# Camera-guided robotic vacuum cleaner

**Who it is for**
- Homes with pets, mostly hard floors and short carpet, where hair builds up daily.
- We sell through large retail chains that reopen the price every year. This is a middle-priced product: cost matters, but returns cost more.
- 60,000 a year.

**Goals**
- Pass under furniture 85 mm above the floor, and turn round between chair legs 400 mm apart. Soft bristles may bend.
- Clean for 1.2 hours on a charge at 30 W, on the 14.4 V system of our cordless range.
- Travel at 0.25 m/s or faster and cross door strips 5 mm high.
- Hold 0.5 litre of dirt.
- Weigh no more than 3.5 kg, ready to run.
- Feel a touch of 5 N at the nose or either flank, and tell them apart.
- Stop before a stair when driving forward.
- Blow no air at the floor.

**Owner's care**
- Empty the dirt and clear hair from the floor brush without tools.
- Change the battery with a screwdriver.

**Must fit**
- Our present dock: two sprung contacts, 84 mm between centres, 46 mm behind the robot's nose, 8 to 10 mm above the floor; 19 V, 0.6 A.

**Environment and standards**
- Indoors, 5 to 40 °C, with fine dust and long hair.
- IEC 60335-2-2 for vacuum cleaners, IEC 62133-2 for the battery.

**Our means**
- Own assembly hall and test benches. Regional suppliers for sheet metal, plastics, castings, machining, rubber, springs, textiles, electronics, coatings and catalogue parts.

## Design

**Fitting it under the sofa and between the chairs**

I start with the outline. A square front collects better in corners, but its corners swing wide: at 330 mm across, the half diagonal is 233 mm, so it needs a 467 mm gap to turn. For the 400 mm gap it would have to shrink to 283 mm. A round body 330 mm across turns in its own outline, so I take that. Two driven wheels stand on the centre line, 233 mm apart, and a castor carries the nose.

The height is a stack. The belly is 9 mm above the floor, the battery reaches 49 mm, the main board lies at 54 mm, the top frame at 65 mm, and the camera's bezel ends at 76 mm. That leaves 9 mm under the furniture, of which the deeper bin that the check below asks for takes 7 mm. The bin takes the rear bay and pulls straight out. A bin lifted from above would need a large opening in the top frame, just where the frame ties the rear together.

**Driving over a strip**

I reckon with 2.95 kg, or 29 N. At worst each drive wheel carries half. A tyre of 33 mm radius on a 5 mm strip has the load √(33² − 28²) = 17.5 mm from the edge, so each wheel needs 14.5 N × 17.5 mm = 0.25 N m for a moment. The motor gives 5 mN m. Three spur stages make 53.8 to 1, and at 75 % efficiency the axle has 0.20 N m continuously and 0.6 N m for short peaks. The last mesh then carries 0.6 N m / 16.8 mm = 36 N over a 6 mm face. Acetal gears run against nylon ones in a glass-filled nylon case, the middle two on steel pins. A ball bearing carries the axle beside the wheel.

Rigid wheels would hang in the air once the belly rests on a rug's edge. Each wheel therefore swings on an arm pivoted 55 mm ahead of its axle, with 27 mm of drop. A long spring pulls 10 N on a 43.5 mm lever, which gives 10 × 43.5 / 55 = 8 N at the tyre. The robot's weight overcomes that and holds the arms on their upper stops, so the floor brush keeps its height. A microswitch reports a dropped wheel.

**Hair, dirt and air**

The roller has two soft blades and two bristle rows, and reaches 0.8 mm into the floor. Its motor lies 40 mm ahead of its axis, too far for one small gear pair, so a toothed belt spans the distance and a gear pair finishes the 6.7 to 1 reduction. The underside of the roller runs backward and throws dirt up a ramp into the bin.

The blower could sit in the bin, but it would take about 60 cm³ there and need electrical contacts on a part that owners wash. I put it in the body, in a rubber cup. Air passes from the bin up through mesh, foam and a pleated filter, then forward through a duct to the blower. An outlet beside the blower, through the floor, would be shortest, but it blows dust about. The exhaust instead rises in a shaft, runs back beside the intake and leaves level through a grille in the bin's lid, some 50 mm up. Foam frames seal both joints as the bin slides home.

**Touch and edges**

The bumper slides back 4 mm and swings 1.1 degrees each way on two slotted tongues. A flag on each tongue cuts a light beam after 0.9 mm, so nose, left and right give different signals. Each spring is 3.9 mm compressed at rest at 0.30 N/mm; at the trip point the pair presses with 2 × 4.8 × 0.30 = 2.9 N.

Four infrared floor sensors look down near the front rim. The front pair leads the castor's contact by 16 mm. At rated torque the tyres brake with 2 × 0.20 / 0.033 = 12 N, or 4.1 m/s², so 0.3 m/s needs 11 mm. The remaining 5 mm allows 17 ms for sensing.

**Power and wires**

Four lithium-ion cells of 3.0 Ah store 14.4 × 3.0 = 43.2 Wh. They sit behind the castor under a screwed door, clear of the bin. The charger runs from two plated contacts. Wheel leads have a loop for the arm's swing, the bumper's lead has a bow, and the flat cables to camera and keys are folded so that the top lifts 80 mm while still plugged in.

**Making 60,000 a year**

That is 250 a day over 240 days. At about 45 seconds a shot, one cavity does a day's parts in some three hours, so injection moulding suits nearly every shell and gear, and single cavities will do for the large ones. It asks for even walls, 2.5 mm in the chassis, 0.6 degrees of draft, and 3 degrees or more where mould halves shut on each other, short steps apart. Chassis, frame and bumper are PC-ABS for toughness; the painted panels are ABS; the bin is polycarbonate. Tyres and roller blades are moulded onto their cores, which saves gluing. The pins of wheel arms and castor are cold headed, contacts stamped, springs coiled, and flat seals cut from foam. Motors, blower, camera, battery, bearings, belt, switches and screws are bought.

**Putting it together and opening it again**

Wheel modules and roller drive are built on the bench and drop into the chassis from above. Tray, blower, duct, bumper, wheel hoods and main board follow, then the bin. The finished top then comes down, slips 1 mm forward over the bin's catch and takes eight screws from below. Castor, roller, guard and side brushes go on from underneath.

The owner hooks two fingers behind a paddle at the bin's rear; one pull frees the bin and draws it out. The roller's guard opens with two thumbnail catches, then the roller slides 5.5 mm sideways and drops out. The castor pulls out by hand. Two screws free the battery door.

**Check against the brief**

- Furniture and chairs: met as drawn, at 76 mm of the 85 mm high and 330 mm of the 400 mm across. The deeper bin makes it 83 mm, and tolerances on the last 2 mm are to be worked out. The side bristles sweep about 420 mm and must bend at the chair legs.
- Running time: 43.2 / 30 = 1.44 h on paper, with room for a 17 % loss of capacity through age or cold, to be tested. Cells of 2.6 Ah are the same size, cheaper and quicker to charge, but give 14.4 × 2.6 / 30 = 1.25 h. A 4 % loss uses up that margin, and a room at 5 °C can cost more than that.
- Speed: met on a level floor at 14.4 V, with 0.30 m/s. At 12 V, near the end of the charge, the same load leaves at most 0.30 × 12 / 14.4 = 0.25 m/s, the bare limit: if the test falls short, the gear reduction must come down.
- 5 mm strip: to be tested. The roller's guard clears it at 6.6 mm and the peak torque is there, but the castor fork's cheeks hang to 3.6 mm and must ride up the strip on their ramps, the side brushes' soft arms hang to 3.2 mm and must bend, and the tyres need a coefficient of friction of 17.5 / 28 = 0.62, or else a softer tread.
- Dirt: missed. The bin's 153 cm² by 28.7 mm is 0.44 litre, and sloping edges and filter frame bring it to about 0.41. The lid holds the filter and both air passages, and I give them the room. The tub must therefore become 7 mm deeper, and lid, top, bumper, wheel hoods and the duct's rear end must rise as much: 153 cm² × 7 mm adds 0.11 litre and makes about 0.52, to be measured.
- Mass: met at an estimated 2.95 kg of the 3.5 kg, to be weighed.
- Touch: 2.9 N from the springs leaves 2.1 N of the 5 N for friction; that, and hits on the flanks, are to be tested.
- Stairs: to be tested, with the side bristles sweeping under the front sensors. Just after reversing, the castor still points forward and the lead shrinks to 5 mm, so the controller must hold the first 50 mm to 0.1 m/s: the robot then needs 1.2 mm to brake and 1.7 mm for 17 ms of sensing. No floor sensor looks behind, so the robot could back over a top step and fall on someone. The controller must therefore let it reverse only off the dock, which the manual must keep away from stairs, or over floor that its wheels have just crossed, and otherwise turn it on the spot. Neither rule is in the model yet.
- Air: met for the exhaust, which leaves level. Leaks through the 0.3 mm gap round the blower's nozzle are to be tested, and need a foam collar if they reach the floor.
- Owner's care: met, as bin and roller come out by hand, and the battery after two screws.
- Dock: met, with plates 84 mm apart, 46 mm behind the nose and 8.6 mm above the floor, and 0.59 × 16.76 / 19 = 0.52 A before losses, of 0.6 A.
- Temperature, dust and both standards: to be tested.
- Price: not costed, which must be done before release.

Two more weak spots are mine. A fully dropped wheel presses with only about 2.4 N, so the robot may need a hand off a high rug edge. A close-wound spring, stretched further for the same 10 N, must be tried there. The roller head is fixed and doesn't follow deep carpet; pick-up on short carpet is to be tested.

**Small bin**

The model that follows doesn't have the deeper bin yet. That holds up its release, as the bin alters the large moulds. Still to be worked out is how the bin's catch, the duct's seal and the bumper's sliding ends follow the rise.

design.py (build123d, millimetres) builds the pieces and their assembly, and ends with product, the parts list, where each made piece names the folder of its shop programs. Its other words: bodies: what moves as one, the first standing still; joins: how the copies of a body hold; joints: a tree, each at 0 in the pose drawn; stops: copies that meet at the end of a range; couples: gears, screws, belts and cables; followers: pushed along until they touch; rolls: how it runs on the floor; springs: their two ends; cables: drawn only; order: each copy with the way it comes from, and how far; show: about six seconds of the product at work; along: threaded on before the wire is fixed; yearly: how many are made in a year; spec: the ratings, loads, sizes and flows of such a product; drives: what moves each axis. Part 1 of 4:

FILE: design.py
"""Robotic floor vacuum with a camera in its top. The nose points to -y and the robot's left is +x."""

import functools
import math

from build123d import *


DRAFT = 0.6  # degrees, on every face along a pull
SHUT_DRAFT = 3.5  # degrees, on an edge from which the halves of a mould shut on each other
SCREW_D, PILOT, CLEAR, BOSS = 2.9, 2.3, 3.2, 6.4  # for thread-forming screws
SMALL_PILOT, SMALL_CLEAR, SMALL_BOSS = 1.7, 2.4, 5  # for thread-forming screws 2.2
FINE_PILOT, FINE_CLEAR = 1.4, 2  # for thread-forming screws 1.8
COVE = 1.2  # radius of the inside corners between walls, about half a wall
PCB, LUG = 1.6, 2  # thickness of a board, and of a lug under a screw 2.2

# Top panels
HEIGHT, CROWN, SKIN = 76, 75.2, 2.7
TOP_ARCS = [(4000, 1.9), (120, 13.7), (6.5, 88.7)]  # crown, roll-off and rim: radius, and the slope at which each ends
BELT_LINE = 24.2  # where the chassis ends and the side panels begin
PANEL_FRONT, PANEL_REAR_Z = 151.2, 65
SEAM_X, SEAM_Y, SEAM_ANGLE, SEAM_R, SEAM_GAP = 72, 23, 47, 30, 0.9
END_Y, END_Z, END_SLANT, END_GAP = 8.5, 66, 1 / 3, 8  # slanted edge of a side panel, and the gap to the bumper's end
FLANK_DRAFT = 1  # degrees, on a side panel's edge beside the bin: with the flank's own lean its mould shuts at 3
END_STEP, STEP_WALL, STEP_TOP = 6, 2.4, 62  # the panel's tongue lies so deep that the bumper's end can swing in by 3
MIDDLE_SCREWS, SIDE_SCREWS, CUP_Z = [(75, 43), (55, -125.5)], [(108, -88), (84, 8), (126, 58)], 63.5
WINDOW_Y, WINDOW_W, WINDOW_L, WINDOW_R, WINDOW_BOW, BEZEL, PANE = -26, 124, 68, 11, 3, 3, 2.5
KEY_Y, KEY_R, KEY_GAP, KEY_TOP, KEY_STEM = -117, 15, 0.6, 75, 7
KEY_TRAVEL, KEY_PLAY, KEY_BRIM = 0.5, 0.25, 1.3  # a key stands on its switch, with room below and above
KEY_PEGS = [(12, 14.5), (12, -14.5)]

# Top frame
FRAME_LOW, FRAME_TOP, FRAME_FRONT, FRAME_REAR = 65.1, 67.5, 150, 154
CASE_SCREWS, TOWER_TOP = [(148.5, 33), (131, 77.5), (79, -114), (77, -35)], 52
RIB_PITCH, SKIRT_Z, BEAM_Z = 17.8, 45, 46
BEAMS = [((66, 22), (90, 22)), ((66, 51), (140, 51)), ((66, 21), (66, 64.5)), ((65, 64.5), (112, 64.5))]
LEFT_BEAMS = [((29, -6), (29, 65.5)), ((66, -6), (66, 22)), *(((29, y), (66, y)) for y in (22, 51, 64.5))]  # on the right, the exhaust runs there
RUNNERS, RAIL_X, RAIL_W, RAIL_Z, RAIL_END = (42, 70, 98), 34, 3, 62, 141  # the rail steers the bin, and refuses it upside down
CAMERA_Z, CAMERA_SCREW, CAMERA_WELL_Z = 58.5, 10, 64
KEY_BOARD_TOP, KEY_BOARD_SCREW = 62.5, 20

# Bumper
BUMPER_R, BUMPER_LOW_R, BUMPER_WALL, BUMPER_TOP, BUMPER_SHOULDER, BUMPER_LIP = 162, 163.2, 3.5, 72, 65.5, 155.5
LEDGE_R, BAND_LOW, BAND_TOP, BAND_T, BAND_END = 165, 33, 56.5, 2, 19  # BAND_END: from the bumper's end
STRIP_LOW, NIB_W = 13.5, 2.4
BUMPER_TRAVEL, BUMPER_YAW, BUMPER_GIVE = 4, 1.1, 0.65  # it swings by BUMPER_YAW degrees to each side, as its middle goes back by BUMPER_GIVE
SHELF_Z, TONGUE_X, TONGUE_W, TONGUE_END, GUIDE_Y = 30, 32, 12, -120, -133
FOOT_Z, FOOT_R = BELT_LINE + 0.2, 146.5  # ribs that stand on the chassis's rim when the bumper is trodden on
FLAG_X, FLAG_END, FLAG_Z, BUMP_TRIP = 60, -118, 21.6, 0.9  # a flag on each tongue cuts its light beam after BUMP_TRIP
STRIP_SCREWS, STRIP_SCREW_R, STRIP_R = [5, 23, 42, 61, 80], 158.7, 157.3  # degrees from the nose; STRIP_R: its inner edge
EYES, EYE_SCREWS, EYE_SCREW_R, EYE_BOARD = [-36, -18, 0, 18, 36], [-27, 27], 153.3, (149.8, 158.8, 42)
EYE_W, EYE_BACK, EYE_WALL, EYE_SEPTUM, EYE_WINDOW = 18.4, 151, 1.1, 2, (34.5, 42.6)  # a hood parts each emitter from its receiver

# Chassis
UNDER, WALL, FRONT_R, REAR_R, CHINE = 9, 2.5, 150, 162.9, 18.5
FLOOR = UNDER + WALL
CASTOR_Y, CASTOR_WELL, CASTOR_ROOF, CASTOR_SOCKET, CASTOR_TRAIL, CASTOR_R = -124, 18.5, 31.5, 44, 5.5, 8.5
CASTOR_STEM, CASTOR_AXLE, CASTOR_HEM, CASTOR_RIM, BUSH_D, BUSH_FLANGE = (4, 22), (2.5, 16.4), UNDER + 0.5, 11, 11, 1.5
KEEL_GAP = 1.2  # from the foot of the fork's keel to the roller's front
PACK, PACK_Y, DOOR_W, DOOR_L, DOOR_T, DOOR_SCREW = (70, 38, 38), -78, 100, 44, 2, (44, -14)
PLUG_AT, PLUG_ROOF, PLUG_PITCH, PLUG_ROOM = (42, -71.5), 33, 3, 13.2  # the pack's plug, in a niche that two fingers reach from the empty bay
PLATE_AT, PLATE_W, PLATE_L, PLATE_T, PLATE_TAB = (42, -119), 18, 16, 0.38, 5
PLATE_FOLD, PLATE_RISE = 2.5, 4.95
CLIFFS, CLIFF_R, CLIFF_EAR, CLIFF_SEAT = [(19.5, 0, 3.5), (58, 180, 6.5)], 143, 10.5, 18
ROCKER_AT, ROCKER_Z, SPEAKER_AT, SPEAKER_D = (56, -39), 13.5, (-56, -8), 28
BOARD_Z, BOARD_X, BOARD_FRONT, BOARD_REAR, BOARD_SCREWS = 54, 72, -122, -52, [(57, -69), (57, -97)]
GUSSET_Z, GUSSETS = 42.3, [((37, -93), (57, -97)), ((57, -97), (76, -111.7)), ((57, -97), (57, -69)), ((57, -69), (86, -65.4))]
FAN_WALLS = [((31, -57), (38, -22)), ((73.5, -32.5), (38, -22)), ((-73, -35), (-62, -35)), ((-41, -56.2), (-34, -57.2))]
DROP_SWITCH, SWITCH_PINS, SWITCH_T = (98.6, -20.6, 43.8), 6.5, 5.8
BUMP_AT, BUMP_Z, BUMP_EAR = (FLAG_X, FLAG_END + BUMP_TRIP), 18, 8.5

# Wheel modules: y and z of each axis; the gear case's inner face stands at CASE_X
WHEEL_R, WHEEL_W, WHEEL_X, RIM_R, LUGS, LUG_H = 33, 17, 116.5, 26.5, 40, 1.8
BEAD_W, BEAD_H = 3, 1.2  # round the rim's middle, in the tyre
CASE_X, CASE_DEPTH, CASE_WALL, DROP = 126, 14, 2, 27  # DROP: degrees of swing
AXLE, PIVOT, MOTOR = (0, WHEEL_R), (-55, 16), (-48.7, 38)
STAGES, FIRST_WAY = [(0.5, 12, 44), (0.6, 12, 44), (0.7, 12, 48)], -24  # module, pinion and wheel: 53.8 to 1
SHIFT, BACKLASH = 0.3, 0.16  # in modules
GEAR_PIN, PIN_FIT, PIN_SUNK, FIRST_SEAT = 2, 0.02, 0.8, 4.1  # the gears' pins lie in blind seats of case and cover
THRUST_D, GEAR_HUB, GEAR_GATE, SECOND_FACE = 4.6, 7.6, 3.2, 13  # a gear runs against a boss narrower than its hub, so that its gate, at radius GEAR_GATE, stands free
AXLE_END = -13.4  # the axle gear's gate lies here, 0.6 short of the hub's floor
CASE_BOSSES, HORN, FINGER, SLEEVE_R, SLEEVE_L = [(-46.5, 19.5), (-36, 50.5), (21.5, 33)], (-52, 59.5), (-44.4, 54.6), 14.2, 25.5
PIVOT_D, PIVOT_L, PIVOT_KNURL, SPRING_X, ANCHOR_Y, HORN_EYE = 5, 36, 7, 138.2, 37.5, 2.4
HOOK_Y = (HORN[0] + HORN_EYE / 2, ANCHOR_Y + SCREW_D / 2)  # the wheel spring's hooks bear in the horn's eye and behind the anchor screw
BLOCK_X, BLOCK_L, BLOCK_STRAP, BLOCK_SCREWS = 112.35, 26.7, 5.2, [(0, -6.2), (8.5, 6.3), (-8.5, 6.3)]  # the pivot's block, screwed on from below
HOOD_Z, HOOD_WALL, HOOD_X, HOOD_Y, HOOD_SCREWS = 42.8, 2.4, (84.5, 103.3, 146.6), (-66.6, -10, 40.2), [(94, -70.6), (113, 44.4)]
MOTOR_D, MOTOR_L, MOTOR_SCREW = 24.4, 30.8, 8.5  # face of a 370 motor: 2 x M3 on 17

# Side brushes
BRUSH_AT, BRUSH_R, ARM_R, BRUSH_WAY, DISH_R, DISH_ROOF = (100, -90), 75, 28, -95.5, 26, 15.5
EAR_R, EAR_Z, EAR_WAYS = 19.5, 24, [54, 139, 224]

# Roller and its drive
ROLLER, ROLLER_R, CORE_R, CORE_L, CAP_T, SLOT_Z, ROW_BOW = (36, 20), 20.8, 9.5, 145, 2.3, 7.2, 3.5
BLADE_T, BLADE_RING, STRIP_L = 2, (68, 71, 8), 133  # the blades' rings: from, to and inner radius
CHANNEL_R, CHANNEL_X, THROAT_X, TRAY_Z, TRAY_REAR, IDLE_X, IDLE_W = 21.5, 76.5, 48, 18, 67.9, 95, 14
IDLE_ROOM, IDLE_L, PEG_END = 5.5, 11.2, 8.7  # with the guard off, the roller slides by IDLE_ROOM, leaves its drive and drops out
TRAY_SCREWS, GUARD_FRONT, GUARD_REAR, GUARD_T = [(-46, 7.5), (12, 7.5), (-80, 62.5), (80, 62.5)], 7.6, 67.2, 2.4
TAB_X, HOOK_X, HOOK_W, HOOK_ROOT, HOOK_Z, HOOK_TOP, GUARD_SWING = 26, 62, 10, 60.4, 14, 23, 32  # the guard hangs on two tabs, and swings up until its two catches shut
DRIVE_X, DRIVE_DEPTH, DRIVE_LUGS, DRIVE_LUG_Z = 80, 16.6, [(85.5, -21.5), (85.5, 53.5)], 17
ROLLER_STAGE, PULLEYS, BELT_TEETH, BELT_PITCH, BELT_C, BELT_Z = (0.5, 12, 40), (16, 32), 55, 2, 30.575, 12.1  # 6.7 to 1
LAYSHAFT_FLANGE = 22
BELT_SET = 0.4  # the motor slides by this each way, to set the belt
DRIVE_BOSSES = [(11, 15.2), (11, 40.7), (46.5, 31.5)]

# Fan and duct
FAN_Y, FAN_Z, SCROLL_Z, FAN_TOP, BELL_R, INLET_R = -22, 14, 24, 41, 18, 14
DUCT_Z, DUCT_W, DUCT_WALL, DUCT_SCREWS, SEAL_Y, SEAL_T = 44.4, 52, 2.2, [(38, FAN_Y), (-70, -21)], 67.65, 3
MOUTH, OUTLET = (44, 22, 38.5), (23.8, 46.6, 60.3)  # half width, sill and lintel
NOZZLE = (-42, -32.5, -13)  # the blower's outlet: its end in x and its sides in y, from the fan's axis
RISER, EXHAUST_X, TUNNEL_Z, GRILLE_SLOTS, GRILLE_BAR = (-41, -55, -28), (-61, -27), 50.4, 4, 1.6  # the exhaust rises, runs back beside the intake and leaves level, through the bin's lid

# Bin
BIN_FRONT, BIN_X, BIN_WING, BIN_R, BIN_LOW, BIN_SEAM, BIN_TOP, BIN_WALL, BAY_X = 69.6, 113, 115.6, 162.3, 11.6, 46.8, 64.3, 3, 116
BIN_NOSE, LID_NOSE, LEDGE_X, LEDGE_RAMP = 3, 1.3, 90, (142.5, 148.5)  # lead-ins of the bin, and of the ledges that it slides on
GRIP_W, GRIP_Y = 34, 143  # the recess for two fingers
DECK_Z, DECK_SCREWS, LATCH_Y, LATCH_Z = 43.3, [(101, 84), (70, 134)], 100, 30
FILTER, FILTER_AT, FILTER_LOW, FILTER_GAP, FILTER_TAPE, MESH_T, FOAM_T = (110, 44, 8), (34, 101), 40.8, 1.4, 2, 0.3, 3
DECK_T, BIN_LIP, LID_CORD = 2.2, 1.45, 2
CATCH_W, CATCH_AXIS, CATCH_PIN, CATCH_SWING, CATCH_T, CATCH_LOW = 31, (154.5, 57.8), 3.5, 9, 2.6, 30  # CATCH_SWING: degrees
CATCH_Y, CATCH_POST, CATCH_FLOOR, CATCH_TOP, CATCH_POCKET, CATCH_SCREW = 130, 138, 51.3, 60, 25.4, (22, 147)
TOOTH = [(135.15, 64.6), (136.3, 67.1)]  # its face is square to the line to the axis, so that a pull on the bin doesn't turn it
TOOTH_LEAD = (0.45, 1.7)  # how far, and over what height, its tip tapers away from the keeper


def polar(centre, r, degrees):
    return centre[0] + r * math.cos(math.radians(degrees)), centre[1] + r * math.sin(math.radians(degrees))


def bearing_of(a, b):
    return math.degrees(math.atan2(b[1] - a[1], b[0] - a[0]))


def from_nose(r, degrees):
    return polar((0, 0), r, degrees - 90)


def shut_lean(height):
    return height * math.tan(math.radians(SHUT_DRAFT))


def pairs(places):
    return [(side * x, y) for x, y in places for side in (1, -1)]


def end_y(z):
    """The side panel's slanted front edge at height z."""
    return END_Y + (END_Z - z) * END_SLANT


def bumper_r(z):
    return BUMPER_R + (BUMPER_LOW_R - BUMPER_R) * (BUMPER_SHOULDER - z) / (BUMPER_SHOULDER - BELT_LINE)


def centres(stage):
    return stage[0] * (stage[1] + stage[2]) / 2


def meshing(a, turn, teeth, b, other):
    """The turn of the gear at b that meshes with the gear at a."""
    line = bearing_of(a, b)
    return line + 180 + 180 / other - (turn - line) * teeth / other


FIRST = polar(MOTOR, centres(STAGES[0]), FIRST_WAY)
SPAN = math.dist(FIRST, AXLE)
SECOND = polar(FIRST, centres(STAGES[1]), bearing_of(FIRST, AXLE) + math.degrees(math.acos((centres(STAGES[1]) ** 2 + SPAN ** 2 - centres(STAGES[2]) ** 2) / (2 * centres(STAGES[1]) * SPAN))))
SECOND_TURN = meshing(AXLE, 0, STAGES[2][2], SECOND, STAGES[2][1])
FIRST_TURN = meshing(SECOND, SECOND_TURN, STAGES[1][2], FIRST, STAGES[1][1])
MOTOR_TURN = meshing(FIRST, FIRST_TURN, STAGES[0][2], MOTOR, STAGES[0][1])
MOTOR_SCREWS = [polar(MOTOR, MOTOR_SCREW, FIRST_WAY + way) for way in (90, -90)]
LAYSHAFT = polar(ROLLER, centres(ROLLER_STAGE), 135)
ROLLER_MOTOR = (LAYSHAFT[0] - BELT_C, LAYSHAFT[1])
ROLLER_MOTOR_SCREWS = [polar(ROLLER_MOTOR, 8, way) for way in (0, 180)]  # face of a 385 motor: 2 x M2.5 on 16
EARS = [polar(BRUSH_AT, EAR_R, way) for way in EAR_WAYS]
FILTER_Z = FILTER_LOW + MESH_T + FOAM_T
DOOR_SCREWS = [(side * DOOR_SCREW[0], PACK_Y + side * DOOR_SCREW[1]) for side in (1, -1)]
PIVOT_SCREWS = pairs([(BLOCK_X + x, PIVOT[0] + y) for x, y in BLOCK_SCREWS])
SPRING_SEAT = PACK_Y - PACK[1] / 2 - 3.4
TUNNEL_FLOOR = TUNNEL_Z - 1.7
WELL_X, BAY_Y = WHEEL_X - WHEEL_W / 2 - 2, BIN_FRONT + 0.3


# ---- Features that mouldings share ----


def outline(points, r=0):
    face = Face(Wire.make_polygon([(x, y, 0) for x, y in points]))
    return face.fillet_2d(r, face.vertices()) if r else face


def drafted(sketch, z0, z1, draft=DRAFT):
    """The sketch at z0, narrowing toward z1; a negative draft widens it."""
    way = (0, 0, math.copysign(1, z1 - z0))
    solid = Solid.extrude(sketch.faces()[0].moved(Pos(0, 0, z0)), (0, 0, z1 - z0))
    sides = [face for face in solid.faces() if abs(face.normal_at().Z) < 0.5]
    return solid.draft(sides, Plane((0, 0, z0), z_dir=way), draft) if draft else solid


def block(x0, x1, y0, y1, z0, z1, r=0, draft=DRAFT):
    return drafted(outline([(x0, y0), (x1, y0), (x1, y1), (x0, y1)], r), z0, z1, draft)


def pad(at, w, l, z0, z1, r=0, draft=DRAFT):
    return block(at[0] - w / 2, at[0] + w / 2, at[1] - l / 2, at[1] + l / 2, z0, z1, r, draft)


def rib(a, b, t, z0, z1, draft=DRAFT):
    way = bearing_of(a, b)
    return drafted(outline([polar(a, t / 2, way - 90), polar(b, t / 2, way - 90), polar(b, t / 2, way + 90), polar(a, t / 2, way + 90)]), z0, z1, draft)


def post(at, d, z0, z1, draft=DRAFT):
    """A boss or core pin from its root at z0 to its free end at z1, where it is d across."""
    root = Plane((*at, z0), x_dir=(0.6, 0.8, 0), z_dir=(0, 0, z1 - z0))
    if not draft:
        return Solid.make_cylinder(d / 2, abs(z1 - z0), root)
    return Solid.make_cone(d / 2 + abs(z1 - z0) * math.tan(math.radians(draft)), d / 2, abs(z1 - z0), root)


def hole(at, d, z0, z1):
    return post(at, d, z0, z1, 0)


def turned(profile, at=(0, 0), start=90, arc=360):
    """A profile of (r, z) points, revolved about the upright through at."""
    face = Face(Wire.make_polygon([(*polar(at, r, start), z) for r, z in profile]))
    return Solid.revolve(face, arc, Axis((*at, 0), (0, 0, 1)))


def arc_wall(inner, outer, start, end, z0, z1):
    """A curved wall about the robot's middle, from its root at z0 to its edge at z1."""
    lean = abs(z1 - z0) * math.tan(math.radians(DRAFT))
    wall = turned([(inner, z0), (outer, z0), (outer - lean, z1), (inner + lean, z1)], start=start, arc=end - start)
    if end - start == 360:
        return wall
    return wall & drafted(outline([(0, 0), *(polar((0, 0), 400, start + (end - start) * f + 0.02 * (1 - 2 * f)) for f in (0, 0.5, 1))]), z0, z1)


def seat(at, d, mouth, floor, lead=0.3):
    """A bore with a lead-in chamfer at its mouth."""
    way = math.copysign(lead, floor - mouth)
    return turned([(0, mouth), (d / 2 + lead, mouth), (d / 2, mouth + way), (d / 2, floor), (0, floor)], at)


def pilot(at, d, mouth, floor):
    """The cored hole of a thread-forming screw: d at its chamfered mouth, and tapered."""
    way = math.copysign(0.3, floor - mouth)
    return turned([(0, mouth), (d / 2 + 0.3, mouth), (d / 2, mouth + way), (d / 2 - abs(floor - mouth) * math.tan(math.radians(DRAFT)), floor), (0, floor)], at)


def along_x(profile, x0, x1):
    """A profile of (y, z) points, drawn out along x."""
    return Solid.extrude(Face(Wire.make_polygon([(x0, y, z) for y, z in profile])), (x1 - x0, 0, 0))


def round_bar(r, x0, x1, y=0, z=0):
    return Solid.make_cylinder(r, x1 - x0, Plane((x0, y, z), x_dir=(0, 0.6, 0.8), z_dir=(1, 0, 0)))


def ahead_of_end(setback, z0=0, z1=80):
    """All that lies ahead of the side panels' slanted edge, moved forward by setback."""
    return along_x([(-200, z0), (end_y(z0) - setback, z0), (end_y(z1) - setback, z1), (-200, z1)], -200, 200)


def both(*solids):
    return [*solids, *(solid.mirror(Plane.YZ) for solid in solids)]


def corners(shape, inside=True):
    """The sharp edges of a shape, in its hollows or on its ridges."""
    sides = {}
    for face in shape.faces():
        for edge in face.edges():
            sides.setdefault(edge, []).append((face.normal_at(edge @ 0.5), edge % 0.5))
    turns = {edge: pair[0][0].cross(pair[1][0]).dot(pair[0][1]) for edge, pair in sides.items() if len(pair) == 2}
    return ShapeList(edge for edge, turn in turns.items() if (-turn if inside else turn) > 0.5)


def eased(body, r, mouth, axis=Axis.Z):
    """A body with its edges rounded, but for those of its open end, which lies at mouth along the axis."""
    return body.fillet(r, [edge for edge in corners(body, inside=False) if abs(edge.center().dot(axis.direction) - mouth) > 0.01])


def footed(body, z, r=COVE, but=None):
    """A wall or boss that stands on, or hangs from, the level z: coved round its root, with the patch of floor that the cove runs out on. but: a room to keep free of the cove."""
    size = body.bounding_box()
    patch = pad((size.center().X, size.center().Y), size.size.X + 4 * r, size.size.Y + 4 * r, z, z - math.copysign(1, size.center().Z - z), draft=0)
    joined = body.fuse(patch)
    return joined.fillet(r, [edge for edge in corners(joined).filter_by_position(Axis.Z, z - 0.01, z + 0.01) if not (but and but.is_inside(edge @ 0.5))])


def webbed(walls, r=COVE + 0.3):
    """Walls and bosses as one body, rounded in the upright corners where they meet."""
    joined = walls[0].fuse(*walls[1:])
    return joined.fillet(r, [edge for edge in corners(joined) if abs((edge % 0.5).Z) > 0.9])


def arch(r, y, z, foot, x0, x1):
    """An opening along x that is round about (y, z), and widens to its foot so that the mould's halves can shut in it."""
    way = math.copysign(1, z - foot)
    sides = [(y + s * r * math.cos(math.radians(SHUT_DRAFT)), z + way * r * math.sin(math.radians(SHUT_DRAFT))) for s in (1, -1)]
    feet = [(u + s * shut_lean(abs(v - foot)), foot) for s, (u, v) in zip((1, -1), sides)]
    with BuildSketch(Plane.YZ.offset(x0)) as opening:
        with BuildLine():
            ThreePointArc(sides[0], (y, z + way * r), sides[1])
            Polyline(sides[0], *feet, sides[1])
        make_face()
    return Solid.extrude(opening.sketch.faces()[0], (x1 - x0, 0, 0))


def wrapped(circles, inset=0):
    """The outline of a band drawn round circles (centre, radius), taken anticlockwise."""
    rounds = [(centre, r - inset) for centre, r in circles]
    ways = [bearing_of(a, b) - math.degrees(math.acos((ra - rb) / math.dist(a, b))) for (a, ra), (b, rb) in zip(rounds, rounds[1:] + rounds[:1])]
    edges = []
    for k, (centre, r) in enumerate(rounds):
        onward, sweep = rounds[(k + 1) % len(rounds)], (ways[k] - ways[k - 1]) % 360
        edges.append(Edge.make_three_point_arc(*(polar(centre, r, ways[k - 1] + sweep * f) for f in (0, 0.5, 1))))
        edges.append(Edge.make_line(polar(centre, r, ways[k]), polar(*onward, ways[k])))
    return Face(Wire(edges))


def teeth(module, count, shift, z0, z1):
    """An involute spur gear, 20 degrees, with a tooth on +x."""
    pitch, angle = module * count / 2, math.radians(20)
    base, tip, root = pitch * math.cos(angle), pitch + module * (0.95 + shift), pitch - module * (1.25 - shift)

    def half(r):
        roll = math.acos(min(base / r, 1))
        return math.degrees((math.pi / 2 + 2 * shift * math.tan(angle) - BACKLASH / 2) / count + math.tan(angle) - angle - math.tan(roll) + roll)

    foot, edges = max(base, root), []
    radii = [root] * (root < foot) + [foot, foot + 0.45 * (tip - foot), tip]
    for k in range(count):
        up, down, after = ([polar((0, 0), r, 360 * (k + step) / count + side * half(r)) for r in radii] for step, side in ((0, -1), (0, 1), (1, -1)))
        edges += [Edge.make_line(*up[:2])] * (root < foot) + [Edge.make_three_point_arc(*up[-3:]), Edge.make_line(up[-1], down[-1]), Edge.make_three_point_arc(*down[:-4:-1])]
        edges += [Edge.make_line(down[1], down[0])] * (root < foot) + [Edge.make_line(down[0], after[0])]
    return drafted(Face(Wire(edges)), z0, z1, 0)


def recess(inner, outer, z0, z1):
    """The ring that is cored out between a wheel's hub and its rim."""
    return turned([(inner, z0), (outer, z0), (outer - 0.2, z1), (inner + 0.2, z1)])


def slot_along_x(at, d, each_way, z0, z1):
    return drafted(wrapped([((at[0] + way * each_way, at[1]), d / 2) for way in (-1, 1)]), z0, z1, 0)


def flatted(d, flat, z0, z1):
    """A round with one flat, on +x."""
    return hole((0, 0), d, z0, z1).cut(block(flat - d / 2, d, -d, d, z0, z1, draft=0))


# ---- Top: panels, window, keys and frame ----


@functools.cache
def top_skin(inset=0):
    """The crowned top and the flank under it as one round body, or the room inside it."""
    with BuildPart() as skin:
        with BuildSketch(Plane.YZ):
            with BuildLine():
                point, start = (0, CROWN), 0
                for radius, slope in TOP_ARCS:
                    centre = polar(point, -radius, 90 - start)
                    arc = CenterArc(centre, radius - inset, 90 - start, start - slope)
                    point, start = polar(centre, radius, 90 - slope), slope
                rim = polar(centre, radius - inset, 90 - slope)
                foot = (rim[0] + (rim[1] - BELT_LINE) / math.tan(math.radians(slope)), BELT_LINE)
                Polyline(rim, foot, (0, BELT_LINE), (0, CROWN - inset))
            make_face()
        revolve(axis=Axis.Z)
    return skin.part


def side_of_seam(shift):
    """The left side panel's ground, with its seam moved outward by shift."""
    corner = (SEAM_X + shift, SEAM_Y - shift * math.tan(math.radians(45 - SEAM_ANGLE / 2)))
    far = polar(corner, 170, SEAM_ANGLE)
    face = outline([(corner[0], -170), (far[0], -170), far, corner])
    return drafted(face.fillet_2d(SEAM_R - shift, [face.vertices().sort_by_distance((*corner, 0))[0]]), 0, 80, 0)


def bumper_room():
    return ahead_of_end(0).cut(hole((0, 0), 2 * PANEL_FRONT, 60, 80))


def window_outline(inset=0):
    """The camera window: straight front and back, bowed ends, round corners."""
    x, y = WINDOW_W / 2 - inset, WINDOW_L / 2 - inset
    with BuildSketch() as window:
        with BuildLine():
            Line((WINDOW_BOW - x, -y), (x - WINDOW_BOW, -y))
            ThreePointArc((x - WINDOW_BOW, -y), (x, 0), (x - WINDOW_BOW, y))
            Line((x - WINDOW_BOW, y), (WINDOW_BOW - x, y))
            ThreePointArc((WINDOW_BOW - x, y), (-x, 0), (WINDOW_BOW - x, -y))
        make_face()
        fillet(window.vertices(), WINDOW_R - inset)
    return window.sketch.moved(Pos(0, WINDOW_Y))


def panel_bosses(places):
    return [post(at, SMALL_BOSS, CROWN, CUP_Z) & top_skin(SKIN / 2) for at in places]


def make_middle_panel():
    collar = FRAME_TOP + KEY_TRAVEL + KEY_BRIM + KEY_PLAY
    with BuildPart() as panel:
        add(top_skin())
        add(top_skin(SKIN), mode=Mode.SUBTRACT)
        add(block(-200, 200, -200, 200, 0, PANEL_REAR_Z, draft=0), mode=Mode.SUBTRACT)
        add(bumper_room(), mode=Mode.SUBTRACT)
        add(both(side_of_seam(-SEAM_GAP / 2)), mode=Mode.SUBTRACT)
        add(panel_bosses(pairs(MIDDLE_SCREWS)))
        add(post((0, KEY_Y), 2 * KEY_R + 3.4, CROWN, collar) & top_skin(SKIN / 2))  # the keys' guide
        add(post((0, KEY_Y), 2 * KEY_R + 0.3, collar, HEIGHT), mode=Mode.SUBTRACT)
        add(drafted(window_outline(-0.2), 70, HEIGHT), mode=Mode.SUBTRACT)
        add([pilot(at, SMALL_PILOT, CUP_Z, CUP_Z + 6.8) for at in pairs(MIDDLE_SCREWS)], mode=Mode.SUBTRACT)
    return panel.part


def flank_recess():
    """What is cut back ahead of a side panel's edge, to leave the tongue that the bumper slides over."""
    return bumper_room().cut(top_skin(END_STEP) & ahead_of_end(-1, 0, 61).cut(ahead_of_end(END_GAP + 1)))


def step_back():
    """The rear face of the wall that carries a side panel's tongue, as (y, z) points."""
    return [*((end_y(z) + STEP_WALL, z) for z in (BELT_LINE, STEP_TOP)), (end_y(STEP_TOP) + STEP_WALL + 0.1, 72)]


@functools.cache
def make_left_panel():
    with BuildPart() as panel:
        add(top_skin())
        add(top_skin(SKIN), mode=Mode.SUBTRACT)
        add(side_of_seam(SEAM_GAP / 2).fuse(block(BAY_X, 200, 50, 200, BELT_LINE, PANEL_REAR_Z - 0.25, draft=FLANK_DRAFT)), mode=Mode.INTERSECT)
        step = turned([(153.9, 68), (161, 66), (161.5, BELT_LINE), (154.8, BELT_LINE)], start=-10, arc=30)
        add(step & along_x([(-20, BELT_LINE), *step_back(), (-20, 72)], 140, 170))
        add(flank_recess(), mode=Mode.SUBTRACT)
        add(panel_bosses(SIDE_SCREWS))
        add([pilot(at, SMALL_PILOT, CUP_Z, CUP_Z + 6.8) for at in SIDE_SCREWS], mode=Mode.SUBTRACT)
    return panel.part


def make_right_panel():
    with BuildPart() as panel:
        add(mirror(make_left_panel(), about=Plane.YZ, mode=Mode.PRIVATE))
    return panel.part


def make_bezel():
    foot = FRAME_TOP + PANE
    with BuildPart() as bezel:
        add(drafted(window_outline(), foot, HEIGHT))
        add(drafted(window_outline(BEZEL), HEIGHT, foot, 10), mode=Mode.SUBTRACT)
        fillet(bezel.faces().sort_by(Axis.Z)[-1].edges(), 0.8)
    return bezel.part


def make_window():
    with BuildPart() as pane:
        add(drafted(window_outline(0.5), FRAME_TOP, FRAME_TOP + PANE, 2))
    return pane.part


def make_key():
    low, brim = FRAME_TOP + KEY_TRAVEL, FRAME_TOP + KEY_TRAVEL + KEY_BRIM
    with BuildPart() as key:
        with BuildSketch(Plane.YZ):
            with BuildLine():
                Polyline((KEY_R - 0.1, KEY_TOP - 1.3), (KEY_R, brim), (KEY_R + 2, brim), (KEY_R + 2, low), (0, low), (0, KEY_TOP))
                TangentArc((0, KEY_TOP), (KEY_R - 0.1, KEY_TOP - 1.3), tangent=(1, 0))
            make_face()
        revolve(axis=Axis.Z)
        add([rib(at, (at[0] * 0.7, at[1] * 0.7), 4.6, low, brim, 0) for at in KEY_PEGS] + [hole(at, 4.6, low, brim) for at in KEY_PEGS])
        add(block(KEY_GAP / 2, 30, -30, 30, low, HEIGHT), mode=Mode.INTERSECT)
        add(post((0, 0), 2 * KEY_R - 3.4, low, KEY_TOP - 2.6) & block(KEY_GAP / 2 + 1.6, 30, -30, 30, low, HEIGHT), mode=Mode.SUBTRACT)
        add(post((KEY_STEM, 0), 2.6, KEY_TOP - 2, FRAME_TOP))  # presses the switch
        add([hole(at, 2.3, low, brim) for at in KEY_PEGS], mode=Mode.SUBTRACT)
    return key.part


def camera_well(grow):
    """The faceted funnel round the lens."""
    rim, foot = FRAME_TOP - grow, CAMERA_WELL_Z - grow
    return Solid.make_loft([outline([(-w, WINDOW_Y - l), (w, WINDOW_Y - l), (w, WINDOW_Y + l), (-w, WINDOW_Y + l)]).outer_wire().moved(Pos(0, 0, z)) for w, l, z in ((15, 13, foot), (50, 24, rim))], True)


def frame_ribs(cups):
    """The grid on the frame that carries the panels. It stops at the window, the keys, the wheels, the screw cups and the bin's catch."""
    ring, bars = FRAME_FRONT - 1.5, []
    for at in (RIB_PITCH * (k + 0.5) for k in range(-8, 8)):
        reach = math.sqrt(ring ** 2 - at ** 2)
        bars += [rib((at, -reach), (at, reach), 1.7, FRAME_TOP, CROWN), rib((-reach, at), (reach, at), 1.7, FRAME_TOP, CROWN)]
    grid = arc_wall(ring - 1, ring + 1, 0, 360, FRAME_TOP, CROWN).fuse(*bars)
    free = [pad((0, WINDOW_Y), WINDOW_W + 4, WINDOW_L + 8, FRAME_TOP, HEIGHT, draft=-DRAFT), pad((0, KEY_Y), 40, 42, FRAME_TOP, HEIGHT, draft=-DRAFT),
            *both(pad((WHEEL_X, 0), WHEEL_W + 5, 37, FRAME_TOP, HEIGHT, draft=-DRAFT)), *(pad(at, 12.4, 12.4, FRAME_TOP, HEIGHT, draft=-DRAFT) for at in cups),
            pad((0, CATCH_Y + 3), CATCH_W + 4, 10, FRAME_TOP, HEIGHT, draft=-DRAFT)]
    return grid.cut(*free, hole((0, 0), 2 * FRAME_REAR, FRAME_TOP, HEIGHT).cut(top_skin(SKIN + 0.05))).solids()


def runner(x, width, end, low):
    """A rib over the bin, with a ramp at its rear end."""
    return along_x([(BIN_FRONT + 4, FRAME_LOW), (BIN_FRONT + 4.1, low), (end - 8, low), (end, FRAME_LOW)], x - width / 2, x + width / 2)


def keeper():
    """The slot that takes the tooth of the bin's catch."""
    (y0, z0), (y1, z1) = TOOTH
    face = [(y0 + 0.05 + (y1 - y0) * (z - z0) / (z1 - z0), z) for z in (FRAME_LOW, FRAME_TOP)]
    return along_x([(CATCH_Y - 0.5, FRAME_TOP), (CATCH_Y - 0.4, FRAME_LOW), *face], -CATCH_W / 2 - 0.8, CATCH_W / 2 + 0.8)


def make_top_frame():
    cups = pairs(MIDDLE_SCREWS + SIDE_SCREWS)
    camera, keys = pairs([(CAMERA_SCREW, WINDOW_Y)]), pairs([(KEY_BOARD_SCREW, KEY_Y)])
    with BuildPart() as frame:
        add(hole((0, 0), 2 * FRAME_FRONT, FRAME_LOW, FRAME_TOP))
        add(hole((0, 0), 2 * FRAME_REAR, FRAME_LOW, FRAME_TOP) & block(-200, 200, 26, 200, 0, 80, draft=0))
        add(arc_wall(FRAME_FRONT - 2.4, FRAME_FRONT, 208, 332, FRAME_LOW, SKIRT_Z))  # skirt behind the bumper
        left, right = (webbed([rib(a, b, 2, FRAME_LOW, BEAM_Z) for a, b in beams]) for beams in (BEAMS + LEFT_BEAMS, BEAMS))
        add([left, right.mirror(Plane.YZ)])
        add([post(at, BOSS, FRAME_LOW, TOWER_TOP) for at in pairs(CASE_SCREWS[2:])])
        fillet([edge for edge in corners(frame.part).filter_by_position(Axis.Z, FRAME_LOW - 0.01, FRAME_LOW + 0.01) if edge.length > 3 or edge.center().Y > -50], COVE)  # all but the skirt's ends
        add(both(*(runner(x, 1.6, math.sqrt(FRAME_REAR ** 2 - x * x) - 2, BIN_TOP + 0.25) for x in RUNNERS)))
        add(runner(RAIL_X, RAIL_W, RAIL_END, RAIL_Z))
        add(camera_well(FRAME_TOP - FRAME_LOW))
        add([post(at, BOSS, FRAME_LOW, TOWER_TOP) for at in pairs(CASE_SCREWS[:2])])
        add([post(at, 10.5, FRAME_LOW, CUP_Z - 2) for at in cups])
        add([post(at, SMALL_BOSS, CAMERA_WELL_Z - 1, CAMERA_Z) for at in camera] + [post(at, SMALL_BOSS, FRAME_LOW, KEY_BOARD_TOP) for at in keys])
        add([hole((x, KEY_Y + y), 2, FRAME_TOP, FRAME_TOP + 2.6) for x, y in pairs(KEY_PEGS)])
        add(both(block(146.9, 149.7, -4, 9, FRAME_LOW, SHELF_Z + 0.2),  # keeps the bumper's end down
                 arc_wall(FRAME_REAR - 2.5, FRAME_REAR - 0.2, 15, 28.2, FRAME_LOW, TOWER_TOP - 0.8)))
        add(camera_well(0), mode=Mode.SUBTRACT)
        add([post(at, 6.5, CROWN, CUP_Z) for at in cups], mode=Mode.SUBTRACT)
        add([hole(at, SMALL_CLEAR, CUP_Z - 2, CUP_Z) for at in cups] + [pilot(at, PILOT, TOWER_TOP, TOWER_TOP + 11) for at in pairs(CASE_SCREWS)], mode=Mode.SUBTRACT)
        add([pilot(at, FINE_PILOT, CAMERA_Z, CAMERA_WELL_Z - 0.7) for at in camera] + [pilot(at, SMALL_PILOT, KEY_BOARD_TOP, FRAME_TOP) for at in keys], mode=Mode.SUBTRACT)
        add([hole((0, WINDOW_Y), 8.6, 60, 66), hole((0, KEY_Y), 2 * KEY_R - 3, FRAME_LOW, FRAME_TOP), keeper(),
             *both(pad((WHEEL_X, 0), WHEEL_W + 4, 36, FRAME_LOW, FRAME_TOP, 3, 0))], mode=Mode.SUBTRACT)
        add(frame_ribs(cups))
    return frame.part


# ---- Bumper ----


def bumper_inside():
    """The room in the bumper above its shelf. Its ends flare, so that it slides over the side panels."""
    profile = [(0, SHELF_Z), (bumper_r(SHELF_Z) - BUMPER_WALL, SHELF_Z), (BUMPER_R - BUMPER_WALL, BUMPER_SHOULDER - 0.5), (BUMPER_LIP, BUMPER_TOP - 2.4), (0, BUMPER_TOP - 2.4)]
    flare = Solid.extrude(Face(Wire.make_polygon([(*polar((0, 0), r, -4), z) for r, z in profile])), (*polar((0, 0), 60, 86), 0))
    return turned(profile, start=184, arc=172).fuse(*both(flare), block(-20, 20, -5, 48, SHELF_Z, BUMPER_TOP - 2.4, draft=0))


def band_body(play):
    low, top = BAND_LOW + play, BAND_TOP - play
    return turned([(bumper_r(low) - BAND_T, low), (bumper_r(low) + 5, low), (bumper_r(top) + 5, top), (bumper_r(top) - BAND_T, top)]) & ahead_of_end(END_GAP + BAND_END + play)


def gate_relief():
    """Room under the middle of the band for the stub of its gate"""
    return block(-3, 3, -200, BAND_T - bumper_r(BAND_LOW), BAND_LOW - 0.5, BAND_LOW, draft=0)


def tongue_slope():
    """The wedge that gives the tongues' tops their draft."""
    return along_x([(-158, SHELF_Z), (42, SHELF_Z - 200 * math.tan(math.radians(DRAFT))), (42, SHELF_Z)], TONGUE_X - TONGUE_W / 2 - 1, FLAG_X + 2) & hole((0, 0), 2 * BUMPER_LIP, 0, 80)


def make_bumper():
    inside, under, edge = bumper_r(SHELF_Z) - 2.1, SHELF_Z - 2.2, TONGUE_X + TONGUE_W / 2
    bosses = pairs([from_nose(STRIP_SCREW_R, way) for way in STRIP_SCREWS])
    with BuildPart() as bumper:
        with BuildSketch(Plane.YZ):
            Polygon((inside + 0.1, BELT_LINE), (BUMPER_LOW_R, BELT_LINE), (BUMPER_R, BUMPER_SHOULDER), (BUMPER_LIP + 2, BUMPER_TOP), (BUMPER_LIP, BUMPER_TOP),
                    (BUMPER_LIP, SHELF_Z), (inside, SHELF_Z), align=None)
        revolve(axis=Axis.Z)
        add(turned([(BUMPER_R, BELT_LINE), (LEDGE_R, BELT_LINE), (LEDGE_R - 0.2, BAND_LOW - 1.2), (bumper_r(BAND_LOW), BAND_LOW), (BUMPER_R, BAND_LOW)]) & ahead_of_end(END_GAP + BAND_END + 1, 0, 40))  # rubbing ledge
        add(ahead_of_end(END_GAP), mode=Mode.INTERSECT)
        add(bumper_inside(), mode=Mode.SUBTRACT)
        add([band_body(0), gate_relief()], mode=Mode.SUBTRACT)
        add([pad(from_nose(BUMPER_R - 2, way), EYE_W + 0.4, 24, *EYE_WINDOW, draft=0) for way in EYES], mode=Mode.SUBTRACT)  # the sensors look through these
        tongue = outline([(edge - TONGUE_W, -162), (edge, -162), (edge, TONGUE_END - 4), (FLAG_X + 0.8, TONGUE_END - 4), (FLAG_X + 0.8, FLAG_END), (FLAG_X - 0.8, FLAG_END), (FLAG_X - 2.8, TONGUE_END), (TONGUE_X + 1.8, TONGUE_END),
                          (TONGUE_X + 1.4, TONGUE_END + 10), (TONGUE_X - 1.4, TONGUE_END + 10), (TONGUE_X - 1.8, TONGUE_END), (edge - TONGUE_W, TONGUE_END)])
        add(both(drafted(tongue, under, SHELF_Z, 0).cut(tongue_slope()) & hole((0, 0), 2 * BUMPER_R, 0, 80), block(145.3, BUMPER_R, -10, 4, under, SHELF_Z, draft=0),
                 *(block(152.5, BUMPER_R, y - 0.8, y + 0.8, under, BELT_LINE + 0.3) for y in (-9.2, -3, 3.2))))  # the tongues, and a ribbed tab at each end
        add(both(*(block(x, x + 2, -162, TONGUE_END - 4, under, FOOT_Z) & hole((0, 0), 2 * BUMPER_R, 0, 80) for x in (edge - TONGUE_W, edge - 2)),
                 block(FLAG_X - 0.8, FLAG_X + 0.8, TONGUE_END - 4, FLAG_END, under, FLAG_Z)))  # two ribs under each tongue, and its flag
        add([post(at, 5.6, SHELF_Z, BELT_LINE) for at in bosses] + [post(from_nose(EYE_SCREW_R, way), SMALL_BOSS, SHELF_Z, BELT_LINE + 0.6) for way in EYE_SCREWS])
        add(both(*(rib(from_nose(FOOT_R, way), from_nose(BUMPER_R, way), 2.4, SHELF_Z, FOOT_Z) for way in (STRIP_SCREWS[0], EYE_SCREWS[1]))))  # the feet
        with BuildSketch(Plane.XY.offset(under)):
            with Locations(*pairs([(TONGUE_X, GUIDE_Y - BUMPER_TRAVEL / 2)])):
                SlotOverall(BUMPER_TRAVEL + 5.6, 6, rotation=90)
        extrude(amount=3, mode=Mode.SUBTRACT)
        add([hole(at, SMALL_PILOT, BELT_LINE, SHELF_Z) for at in bosses + [from_nose(EYE_SCREW_R, way) for way in EYE_SCREWS]], mode=Mode.SUBTRACT)
    return bumper.part


def make_band():
    with BuildPart() as band:
        add(band_body(0.1))
        add(turned([(0, BAND_LOW), (bumper_r(BAND_LOW), BAND_LOW), (bumper_r(BAND_TOP), BAND_TOP), (0, BAND_TOP)]), mode=Mode.INTERSECT)
    return band.part


def eye_tunnels():
    low, roof = SHELF_Z + PCB, EYE_WINDOW[1] - 0.1 - EYE_WALL
    return both(eased(block(EYE_SEPTUM / 2 - 0.3, EYE_W / 2 - EYE_WALL + 0.1, -LEDGE_R, -EYE_BACK - EYE_WALL + 0.1, low, roof, draft=SHUT_DRAFT), EYE_WALL / 2, low))


def make_eye_hood():
    """Two black tunnels that stand on the bumper's board and reach through its window to the band."""
    low, (sill, top), x = SHELF_Z + PCB, EYE_WINDOW, EYE_W / 2
    wall, side = bumper_r(sill) - BUMPER_WALL - 0.15, [(low, 0), (sill + 0.1, 0), (sill + 0.1, 1), (top - 0.1, 1)]
    with BuildPart() as hood:
        add(block(-x, x, -LEDGE_R, -EYE_BACK, low, top - 0.1))
        add(turned([(0, low), *((bumper_r(z) - BAND_T - 0.05 if nose else wall, z) for z, nose in side), (0, top - 0.1)]), mode=Mode.INTERSECT)
        add(eye_tunnels(), mode=Mode.SUBTRACT)
    return hood.part


def strip_side():
    """The lower strip as seen from the side: its ends sweep up."""
    end = end_y(BELT_LINE) - END_GAP
    heel = (end - shut_lean(4), BELT_LINE - 4)
    with BuildSketch(Plane.YZ.offset(-200)) as side:
        with BuildLine():
            Polyline(heel, (end, BELT_LINE), (-200, BELT_LINE), (-200, STRIP_LOW - 1), (end - 38, STRIP_LOW - 1))
            SagittaArc((end - 38, STRIP_LOW - 1), heel, -1.6)
        make_face()
    return Solid.extrude(side.sketch.faces()[0], (400, 0, 0))


def strip_body(t=0):
    """The lower strip as a full dish, or with t the room in it."""
    r, low = BUMPER_LOW_R - t, STRIP_LOW + t
    return turned([(0, low), (r - 1.6 + t / 3, low), (r - 0.4, low + 1.5), (r + 0.2, BELT_LINE + t), (0, BELT_LINE + t)]) & Pos(0, t / 2, t) * strip_side()


def strip_nib():
    """The upright rib at the strip's nose."""
    return block(-NIB_W / 2, NIB_W / 2, -BUMPER_LOW_R - 0.5, 2 - BUMPER_LOW_R, BELT_LINE, STRIP_LOW + 1, draft=2)


def make_bumper_strip():
    bosses = pairs([from_nose(STRIP_SCREW_R, way) for way in STRIP_SCREWS])
    with BuildPart() as strip:
        add(strip_body())
        add(strip_nib())
        add([strip_body(2.5), post((0, 0), 2 * STRIP_R, STRIP_LOW + 12, STRIP_LOW - 1)], mode=Mode.SUBTRACT)
        add([post(at, 8, STRIP_LOW, BELT_LINE) & strip_body() for at in bosses])
        add([post(at, 4.7, STRIP_LOW - 1, BELT_LINE - 2) for at in bosses] + [hole(at, SMALL_CLEAR, BELT_LINE - 2, BELT_LINE) for at in bosses], mode=Mode.SUBTRACT)
    return strip.part


# ---- Chassis and what closes it from below ----


def pan(inset=0):
    """The chassis as a plain dish: full size behind the bumper's ends, set back ahead of them."""
    low, top, lean = UNDER + inset, BELT_LINE, 0.3 * inset
    front_foot, rear_foot = (0.2 + inset, 0.15 + inset) if inset else (shut_lean(top - STRIP_LOW), shut_lean(top - CHINE))
    front = turned([(0, low), (FRONT_R - 6 - lean, low), (FRONT_R - front_foot, STRIP_LOW + 0.5 * inset), (FRONT_R - inset + 0.3 * bool(inset), top), (0, top)])
    rear = turned([(0, low), (FRONT_R - 1 - lean, low), (REAR_R - rear_foot, CHINE + 0.5 * inset), (REAR_R - inset, top), (0, top)])
    if inset:
        front, rear = (eased(dish, inset, top) for dish in (front, rear))
    return front.fuse(rear & block(-200, 200, end_y(top) + inset, 200, top, 0))


def cliff_places():
    return [Pos(*from_nose(CLIFF_R, side * way), lift) * Rot(0, 0, way + ear if side > 0 else 180 - way - ear) for way, ear, lift in CLIFFS for side in (1, -1)]


def wells(grow=0):
    """The shallow hollows in the underside; with grow, the walls round them."""
    low = UNDER - 1
    dish = turned([(0, low), (DISH_R + 1.4 + 1.7 * grow, low), (DISH_R - 9 + 0.3 * grow, DISH_ROOF + grow), (0, DISH_ROOF + grow)], BRUSH_AT, 139)
    ramp = [(ROLLER[0] + 18 + 1.5 * (WALL - grow), UNDER), (TRAY_REAR - 0.4 + grow, UNDER), (TRAY_REAR - 0.5 + grow, TRAY_Z - WALL + grow), (TRAY_REAR - 1.8 - 0.5 * grow, TRAY_Z - WALL + grow)]
    return [*both(dish), pad((0, PACK_Y), DOOR_W + 0.5 + 2 * grow, DOOR_L + 0.5 + 2.8 * grow, low, UNDER + DOOR_T + grow, 4 + grow),
            pad(ROCKER_AT, 18 + 1.6 * grow, 13.5 + 1.6 * grow, low, ROCKER_Z + 0.72 * grow, 1 + grow),
            along_x(ramp, -THROAT_X - grow, THROAT_X + grow)]

def shafts(grow=0):
    """The deep hollows of the castor, the battery and its plug; with grow, the walls round them."""
    low, pack_top = UNDER - 1, UNDER + DOOR_T + PACK[2] + 0.4
    return [eased(post((0, CASTOR_Y), 2 * (CASTOR_WELL + grow) - 0.4, low, CASTOR_ROOF + grow), COVE + grow, low),
            eased(pad((0, PACK_Y), PACK[0] + 1.4 + 2 * grow, PACK[1] + 1.4 + 2 * grow, low, pack_top + grow, 1.5 + grow), 0.9 + grow, low),
            block(30, PLUG_AT[0] + 3.7 + grow, PLUG_AT[1] - PLUG_ROOM - grow, PLUG_AT[1] + PLUG_ROOM + grow, low, PLUG_ROOF + grow, 1 + grow)]


def tower(at, grow=0):
    """The shaft of a case screw; with grow, the wall round it."""
    return post(at, 7 + 1.4 * grow, UNDER - 1, TOWER_TOP - WALL + grow)


def channel(grow, z0, z1, draft=DRAFT):
    """The roller's opening, with the pocket of its end block."""
    x, y0, y1, w = CHANNEL_X + grow, ROLLER[0] - CHANNEL_R - grow, ROLLER[0] + CHANNEL_R + grow, IDLE_W / 2 + 0.2 + grow
    far, end = -x - IDLE_ROOM, -IDLE_X - grow
    return drafted(outline([(x, y0), (x, y1), (far, y1), (far, ROLLER[0] + w), (end, ROLLER[0] + w), (end, ROLLER[0] - w), (far, ROLLER[0] - w), (far, y0)]), z0, z1, draft)


def riser():
    """The shaft in which the exhaust rises to the duct, tied to the tower beside it. The blower's nozzle lies in a notch of its inner wall."""
    (x1, y0, y1), x0, t = RISER, EXHAUST_X[0], DUCT_WALL
    walls = footed(webbed([block(x0 - t - 0.3, x1 + t + 0.3, y0 - t - 0.3, y1 + t + 0.3, FLOOR - 1, DUCT_Z, 2), rib(*FAN_WALLS[2], 2.2, FLOOR - 1, GUSSET_Z), tower(CASE_SCREWS[3], WALL).mirror(Plane.YZ)]), FLOOR)
    return walls.cut(eased(block(x0, x1, y0, y1, DUCT_Z, FLOOR), COVE, DUCT_Z), block(x1 - 1, x1 + 4, FAN_Y + NOZZLE[1] - 0.3, FAN_Y + NOZZLE[2] + 0.3, SCROLL_Z - 0.3, DUCT_Z, draft=-DRAFT))


def switch_seat(x, y, z):
    """A pedestal for a microswitch, with a pin for its outer hole. A screw goes through the inner one."""
    return [block(x - 5.6, x + 7.4, y - 1.9, y + 1.9, FLOOR - 1, z), turned([(0, z - 1), (0.95, z - 1), (0.95, z + 2.7), (0.65, z + 3), (0, z + 3)], (x + SWITCH_PINS / 2, y))]


def switch_screws():
    return pairs([(DROP_SWITCH[0] - SWITCH_PINS / 2, DROP_SWITCH[1])])


def bay_mouth():
    """What is cut from the floor under the bin. It leaves a ledge on each side, which ends in a ramp."""
    (r0, r1), low = LEDGE_RAMP, UNDER - 1
    ramp = turned([(r0, FLOOR), (r1, UNDER + 0.7), (r1 + 0.05, low), (200, low), (200, FLOOR + 0.5), (r0, FLOOR + 0.5)], start=270)
    return [ramp & block(-BIN_X - 0.3, BIN_X + 0.3, 80, 200, 0, 20, draft=0), block(-LEDGE_X, LEDGE_X, BIN_FRONT + 0.4, 200, low, FLOOR + 0.5, draft=0),
            *both(block(BIN_X, BAY_X, 101, 200, low, FLOOR + 0.5, draft=0))]


def guard_slots():
    """The slots of the guard's tabs and catches, and for each catch a ledge with room for a thumbnail under it."""
    x0, x1, wall = HOOK_X - HOOK_W / 2 - 0.8, HOOK_X + HOOK_W / 2 + 0.8, GUARD_REAR + 0.2
    return both(block(TAB_X - HOOK_W / 2 - 0.2, TAB_X + HOOK_W / 2 + 0.2, GUARD_FRONT - 0.15, GUARD_FRONT + 4, UNDER, FLOOR + COVE, draft=-DRAFT),
                block(x0, x1, HOOK_ROOT - 0.15, BIN_FRONT + 1, UNDER, FLOOR, draft=0), block(x0, x1, wall - 1, BIN_FRONT + 1, HOOK_Z, TRAY_Z, draft=-DRAFT))


def hood_boss(at, wall_y):
    """The boss of a hood's screw, drawn out to the wall."""
    r = BOSS / 2 + 0.4
    return drafted(wrapped([(at, r), ((at[0], wall_y), r)]), FLOOR - 1, HOOD_Z) & block(0, 200, *sorted((wall_y, 2 * at[1] - wall_y)), 0, 80, draft=0)


def front_web():
    """Ribs tie the battery's box to the board's pillars, the front towers and the duct's pillar. Its roots are coved on the floor, and on the roof of the door's recess."""
    base, roof = FLOOR - 1, UNDER + DOOR_T + WALL
    web = webbed([shafts(WALL)[1], *both(*(rib(a, b, 2, base, GUSSET_Z) for a, b in GUSSETS), *(post(at, 9, base, BOARD_Z - 9.5) for at in BOARD_SCREWS), tower(CASE_SCREWS[2], WALL)),
                  *(rib(a, b, 2.2, base, GUSSET_Z) for a, b in FAN_WALLS[:2]), post(DUCT_SCREWS[0], BOSS, base, DUCT_Z), tower(CASE_SCREWS[3], WALL)])
    step = pad((0, PACK_Y), DOOR_W + 4.4, DOOR_L + 6.6, roof - 0.5, roof + 2 * COVE, 6, 0)
    return [footed(web, FLOOR), footed(web, roof) & step]


def hood_wall():
    """The front wall of the left wheel's well. Its cove makes way for the pivot's block."""
    wall = webbed([block(HOOD_X[0], 133, HOOD_Y[0], HOOD_Y[0] + HOOD_WALL, FLOOR - 1, HOOD_Z), hood_boss(HOOD_SCREWS[0], HOOD_Y[0] + 1)])
    return footed(wall, FLOOR).cut(post(PIVOT_SCREWS[0], SMALL_BOSS + 0.6, FLOOR + 2 * COVE, FLOOR))


def rear_web():
    """The walls of the left wheel's well and of the bin's bay, tied to the spring's anchor and the two rear towers."""
    base, (x, y) = FLOOR - 1, CASE_SCREWS[1]
    corner = [(HOOK_X + 12, BAY_Y - 2.8), (BAY_X + 2.8, BAY_Y - 2.8), (BAY_X + 2.8, 106.5), (BAY_X, 106.5), (BAY_X, BAY_Y), (HOOK_X + 12, BAY_Y)]
    well = [(WELL_X - 2.7, DROP_SWITCH[1]), (WELL_X, DROP_SWITCH[1]), (WELL_X, WHEEL_R + 4.5), (SPRING_X - 1.8, WHEEL_R + 4.5), (SPRING_X - 1.8, WHEEL_R + 7.2), (WELL_X - 2.7, WHEEL_R + 7.2)]
    web = webbed([drafted(outline(corner), base, FRAME_LOW - 0.2), drafted(outline(well), base, HOOD_Z), hood_boss(HOOD_SCREWS[1], HOOD_Y[2] - 1), switch_seat(*DROP_SWITCH)[0],
                  post((SPRING_X, ANCHOR_Y), 9, base, HORN[1] - 11), rib((SPRING_X, ANCHOR_Y), CASE_SCREWS[0], 8.6, base, 40), *(tower(at, WALL) for at in CASE_SCREWS[:2]),
                  arc_wall(FRAME_REAR - 2.9, FRAME_REAR - 0.1, 18.5, 29.3, base, TOWER_TOP - 1), rib((BAY_X + 1.6, y), (x - 4.4, y), 2.4, base, TOWER_TOP - 1),
                  rib((HOOD_SCREWS[1][0], HOOD_SCREWS[1][1] + 2), (HOOD_SCREWS[1][0], BAY_Y - 1.4), 2.2, base, 36)])
    return footed(web, FLOOR, but=block(0, BAY_X + 0.5, BAY_Y - 0.5, 200, 0, 20, draft=0))
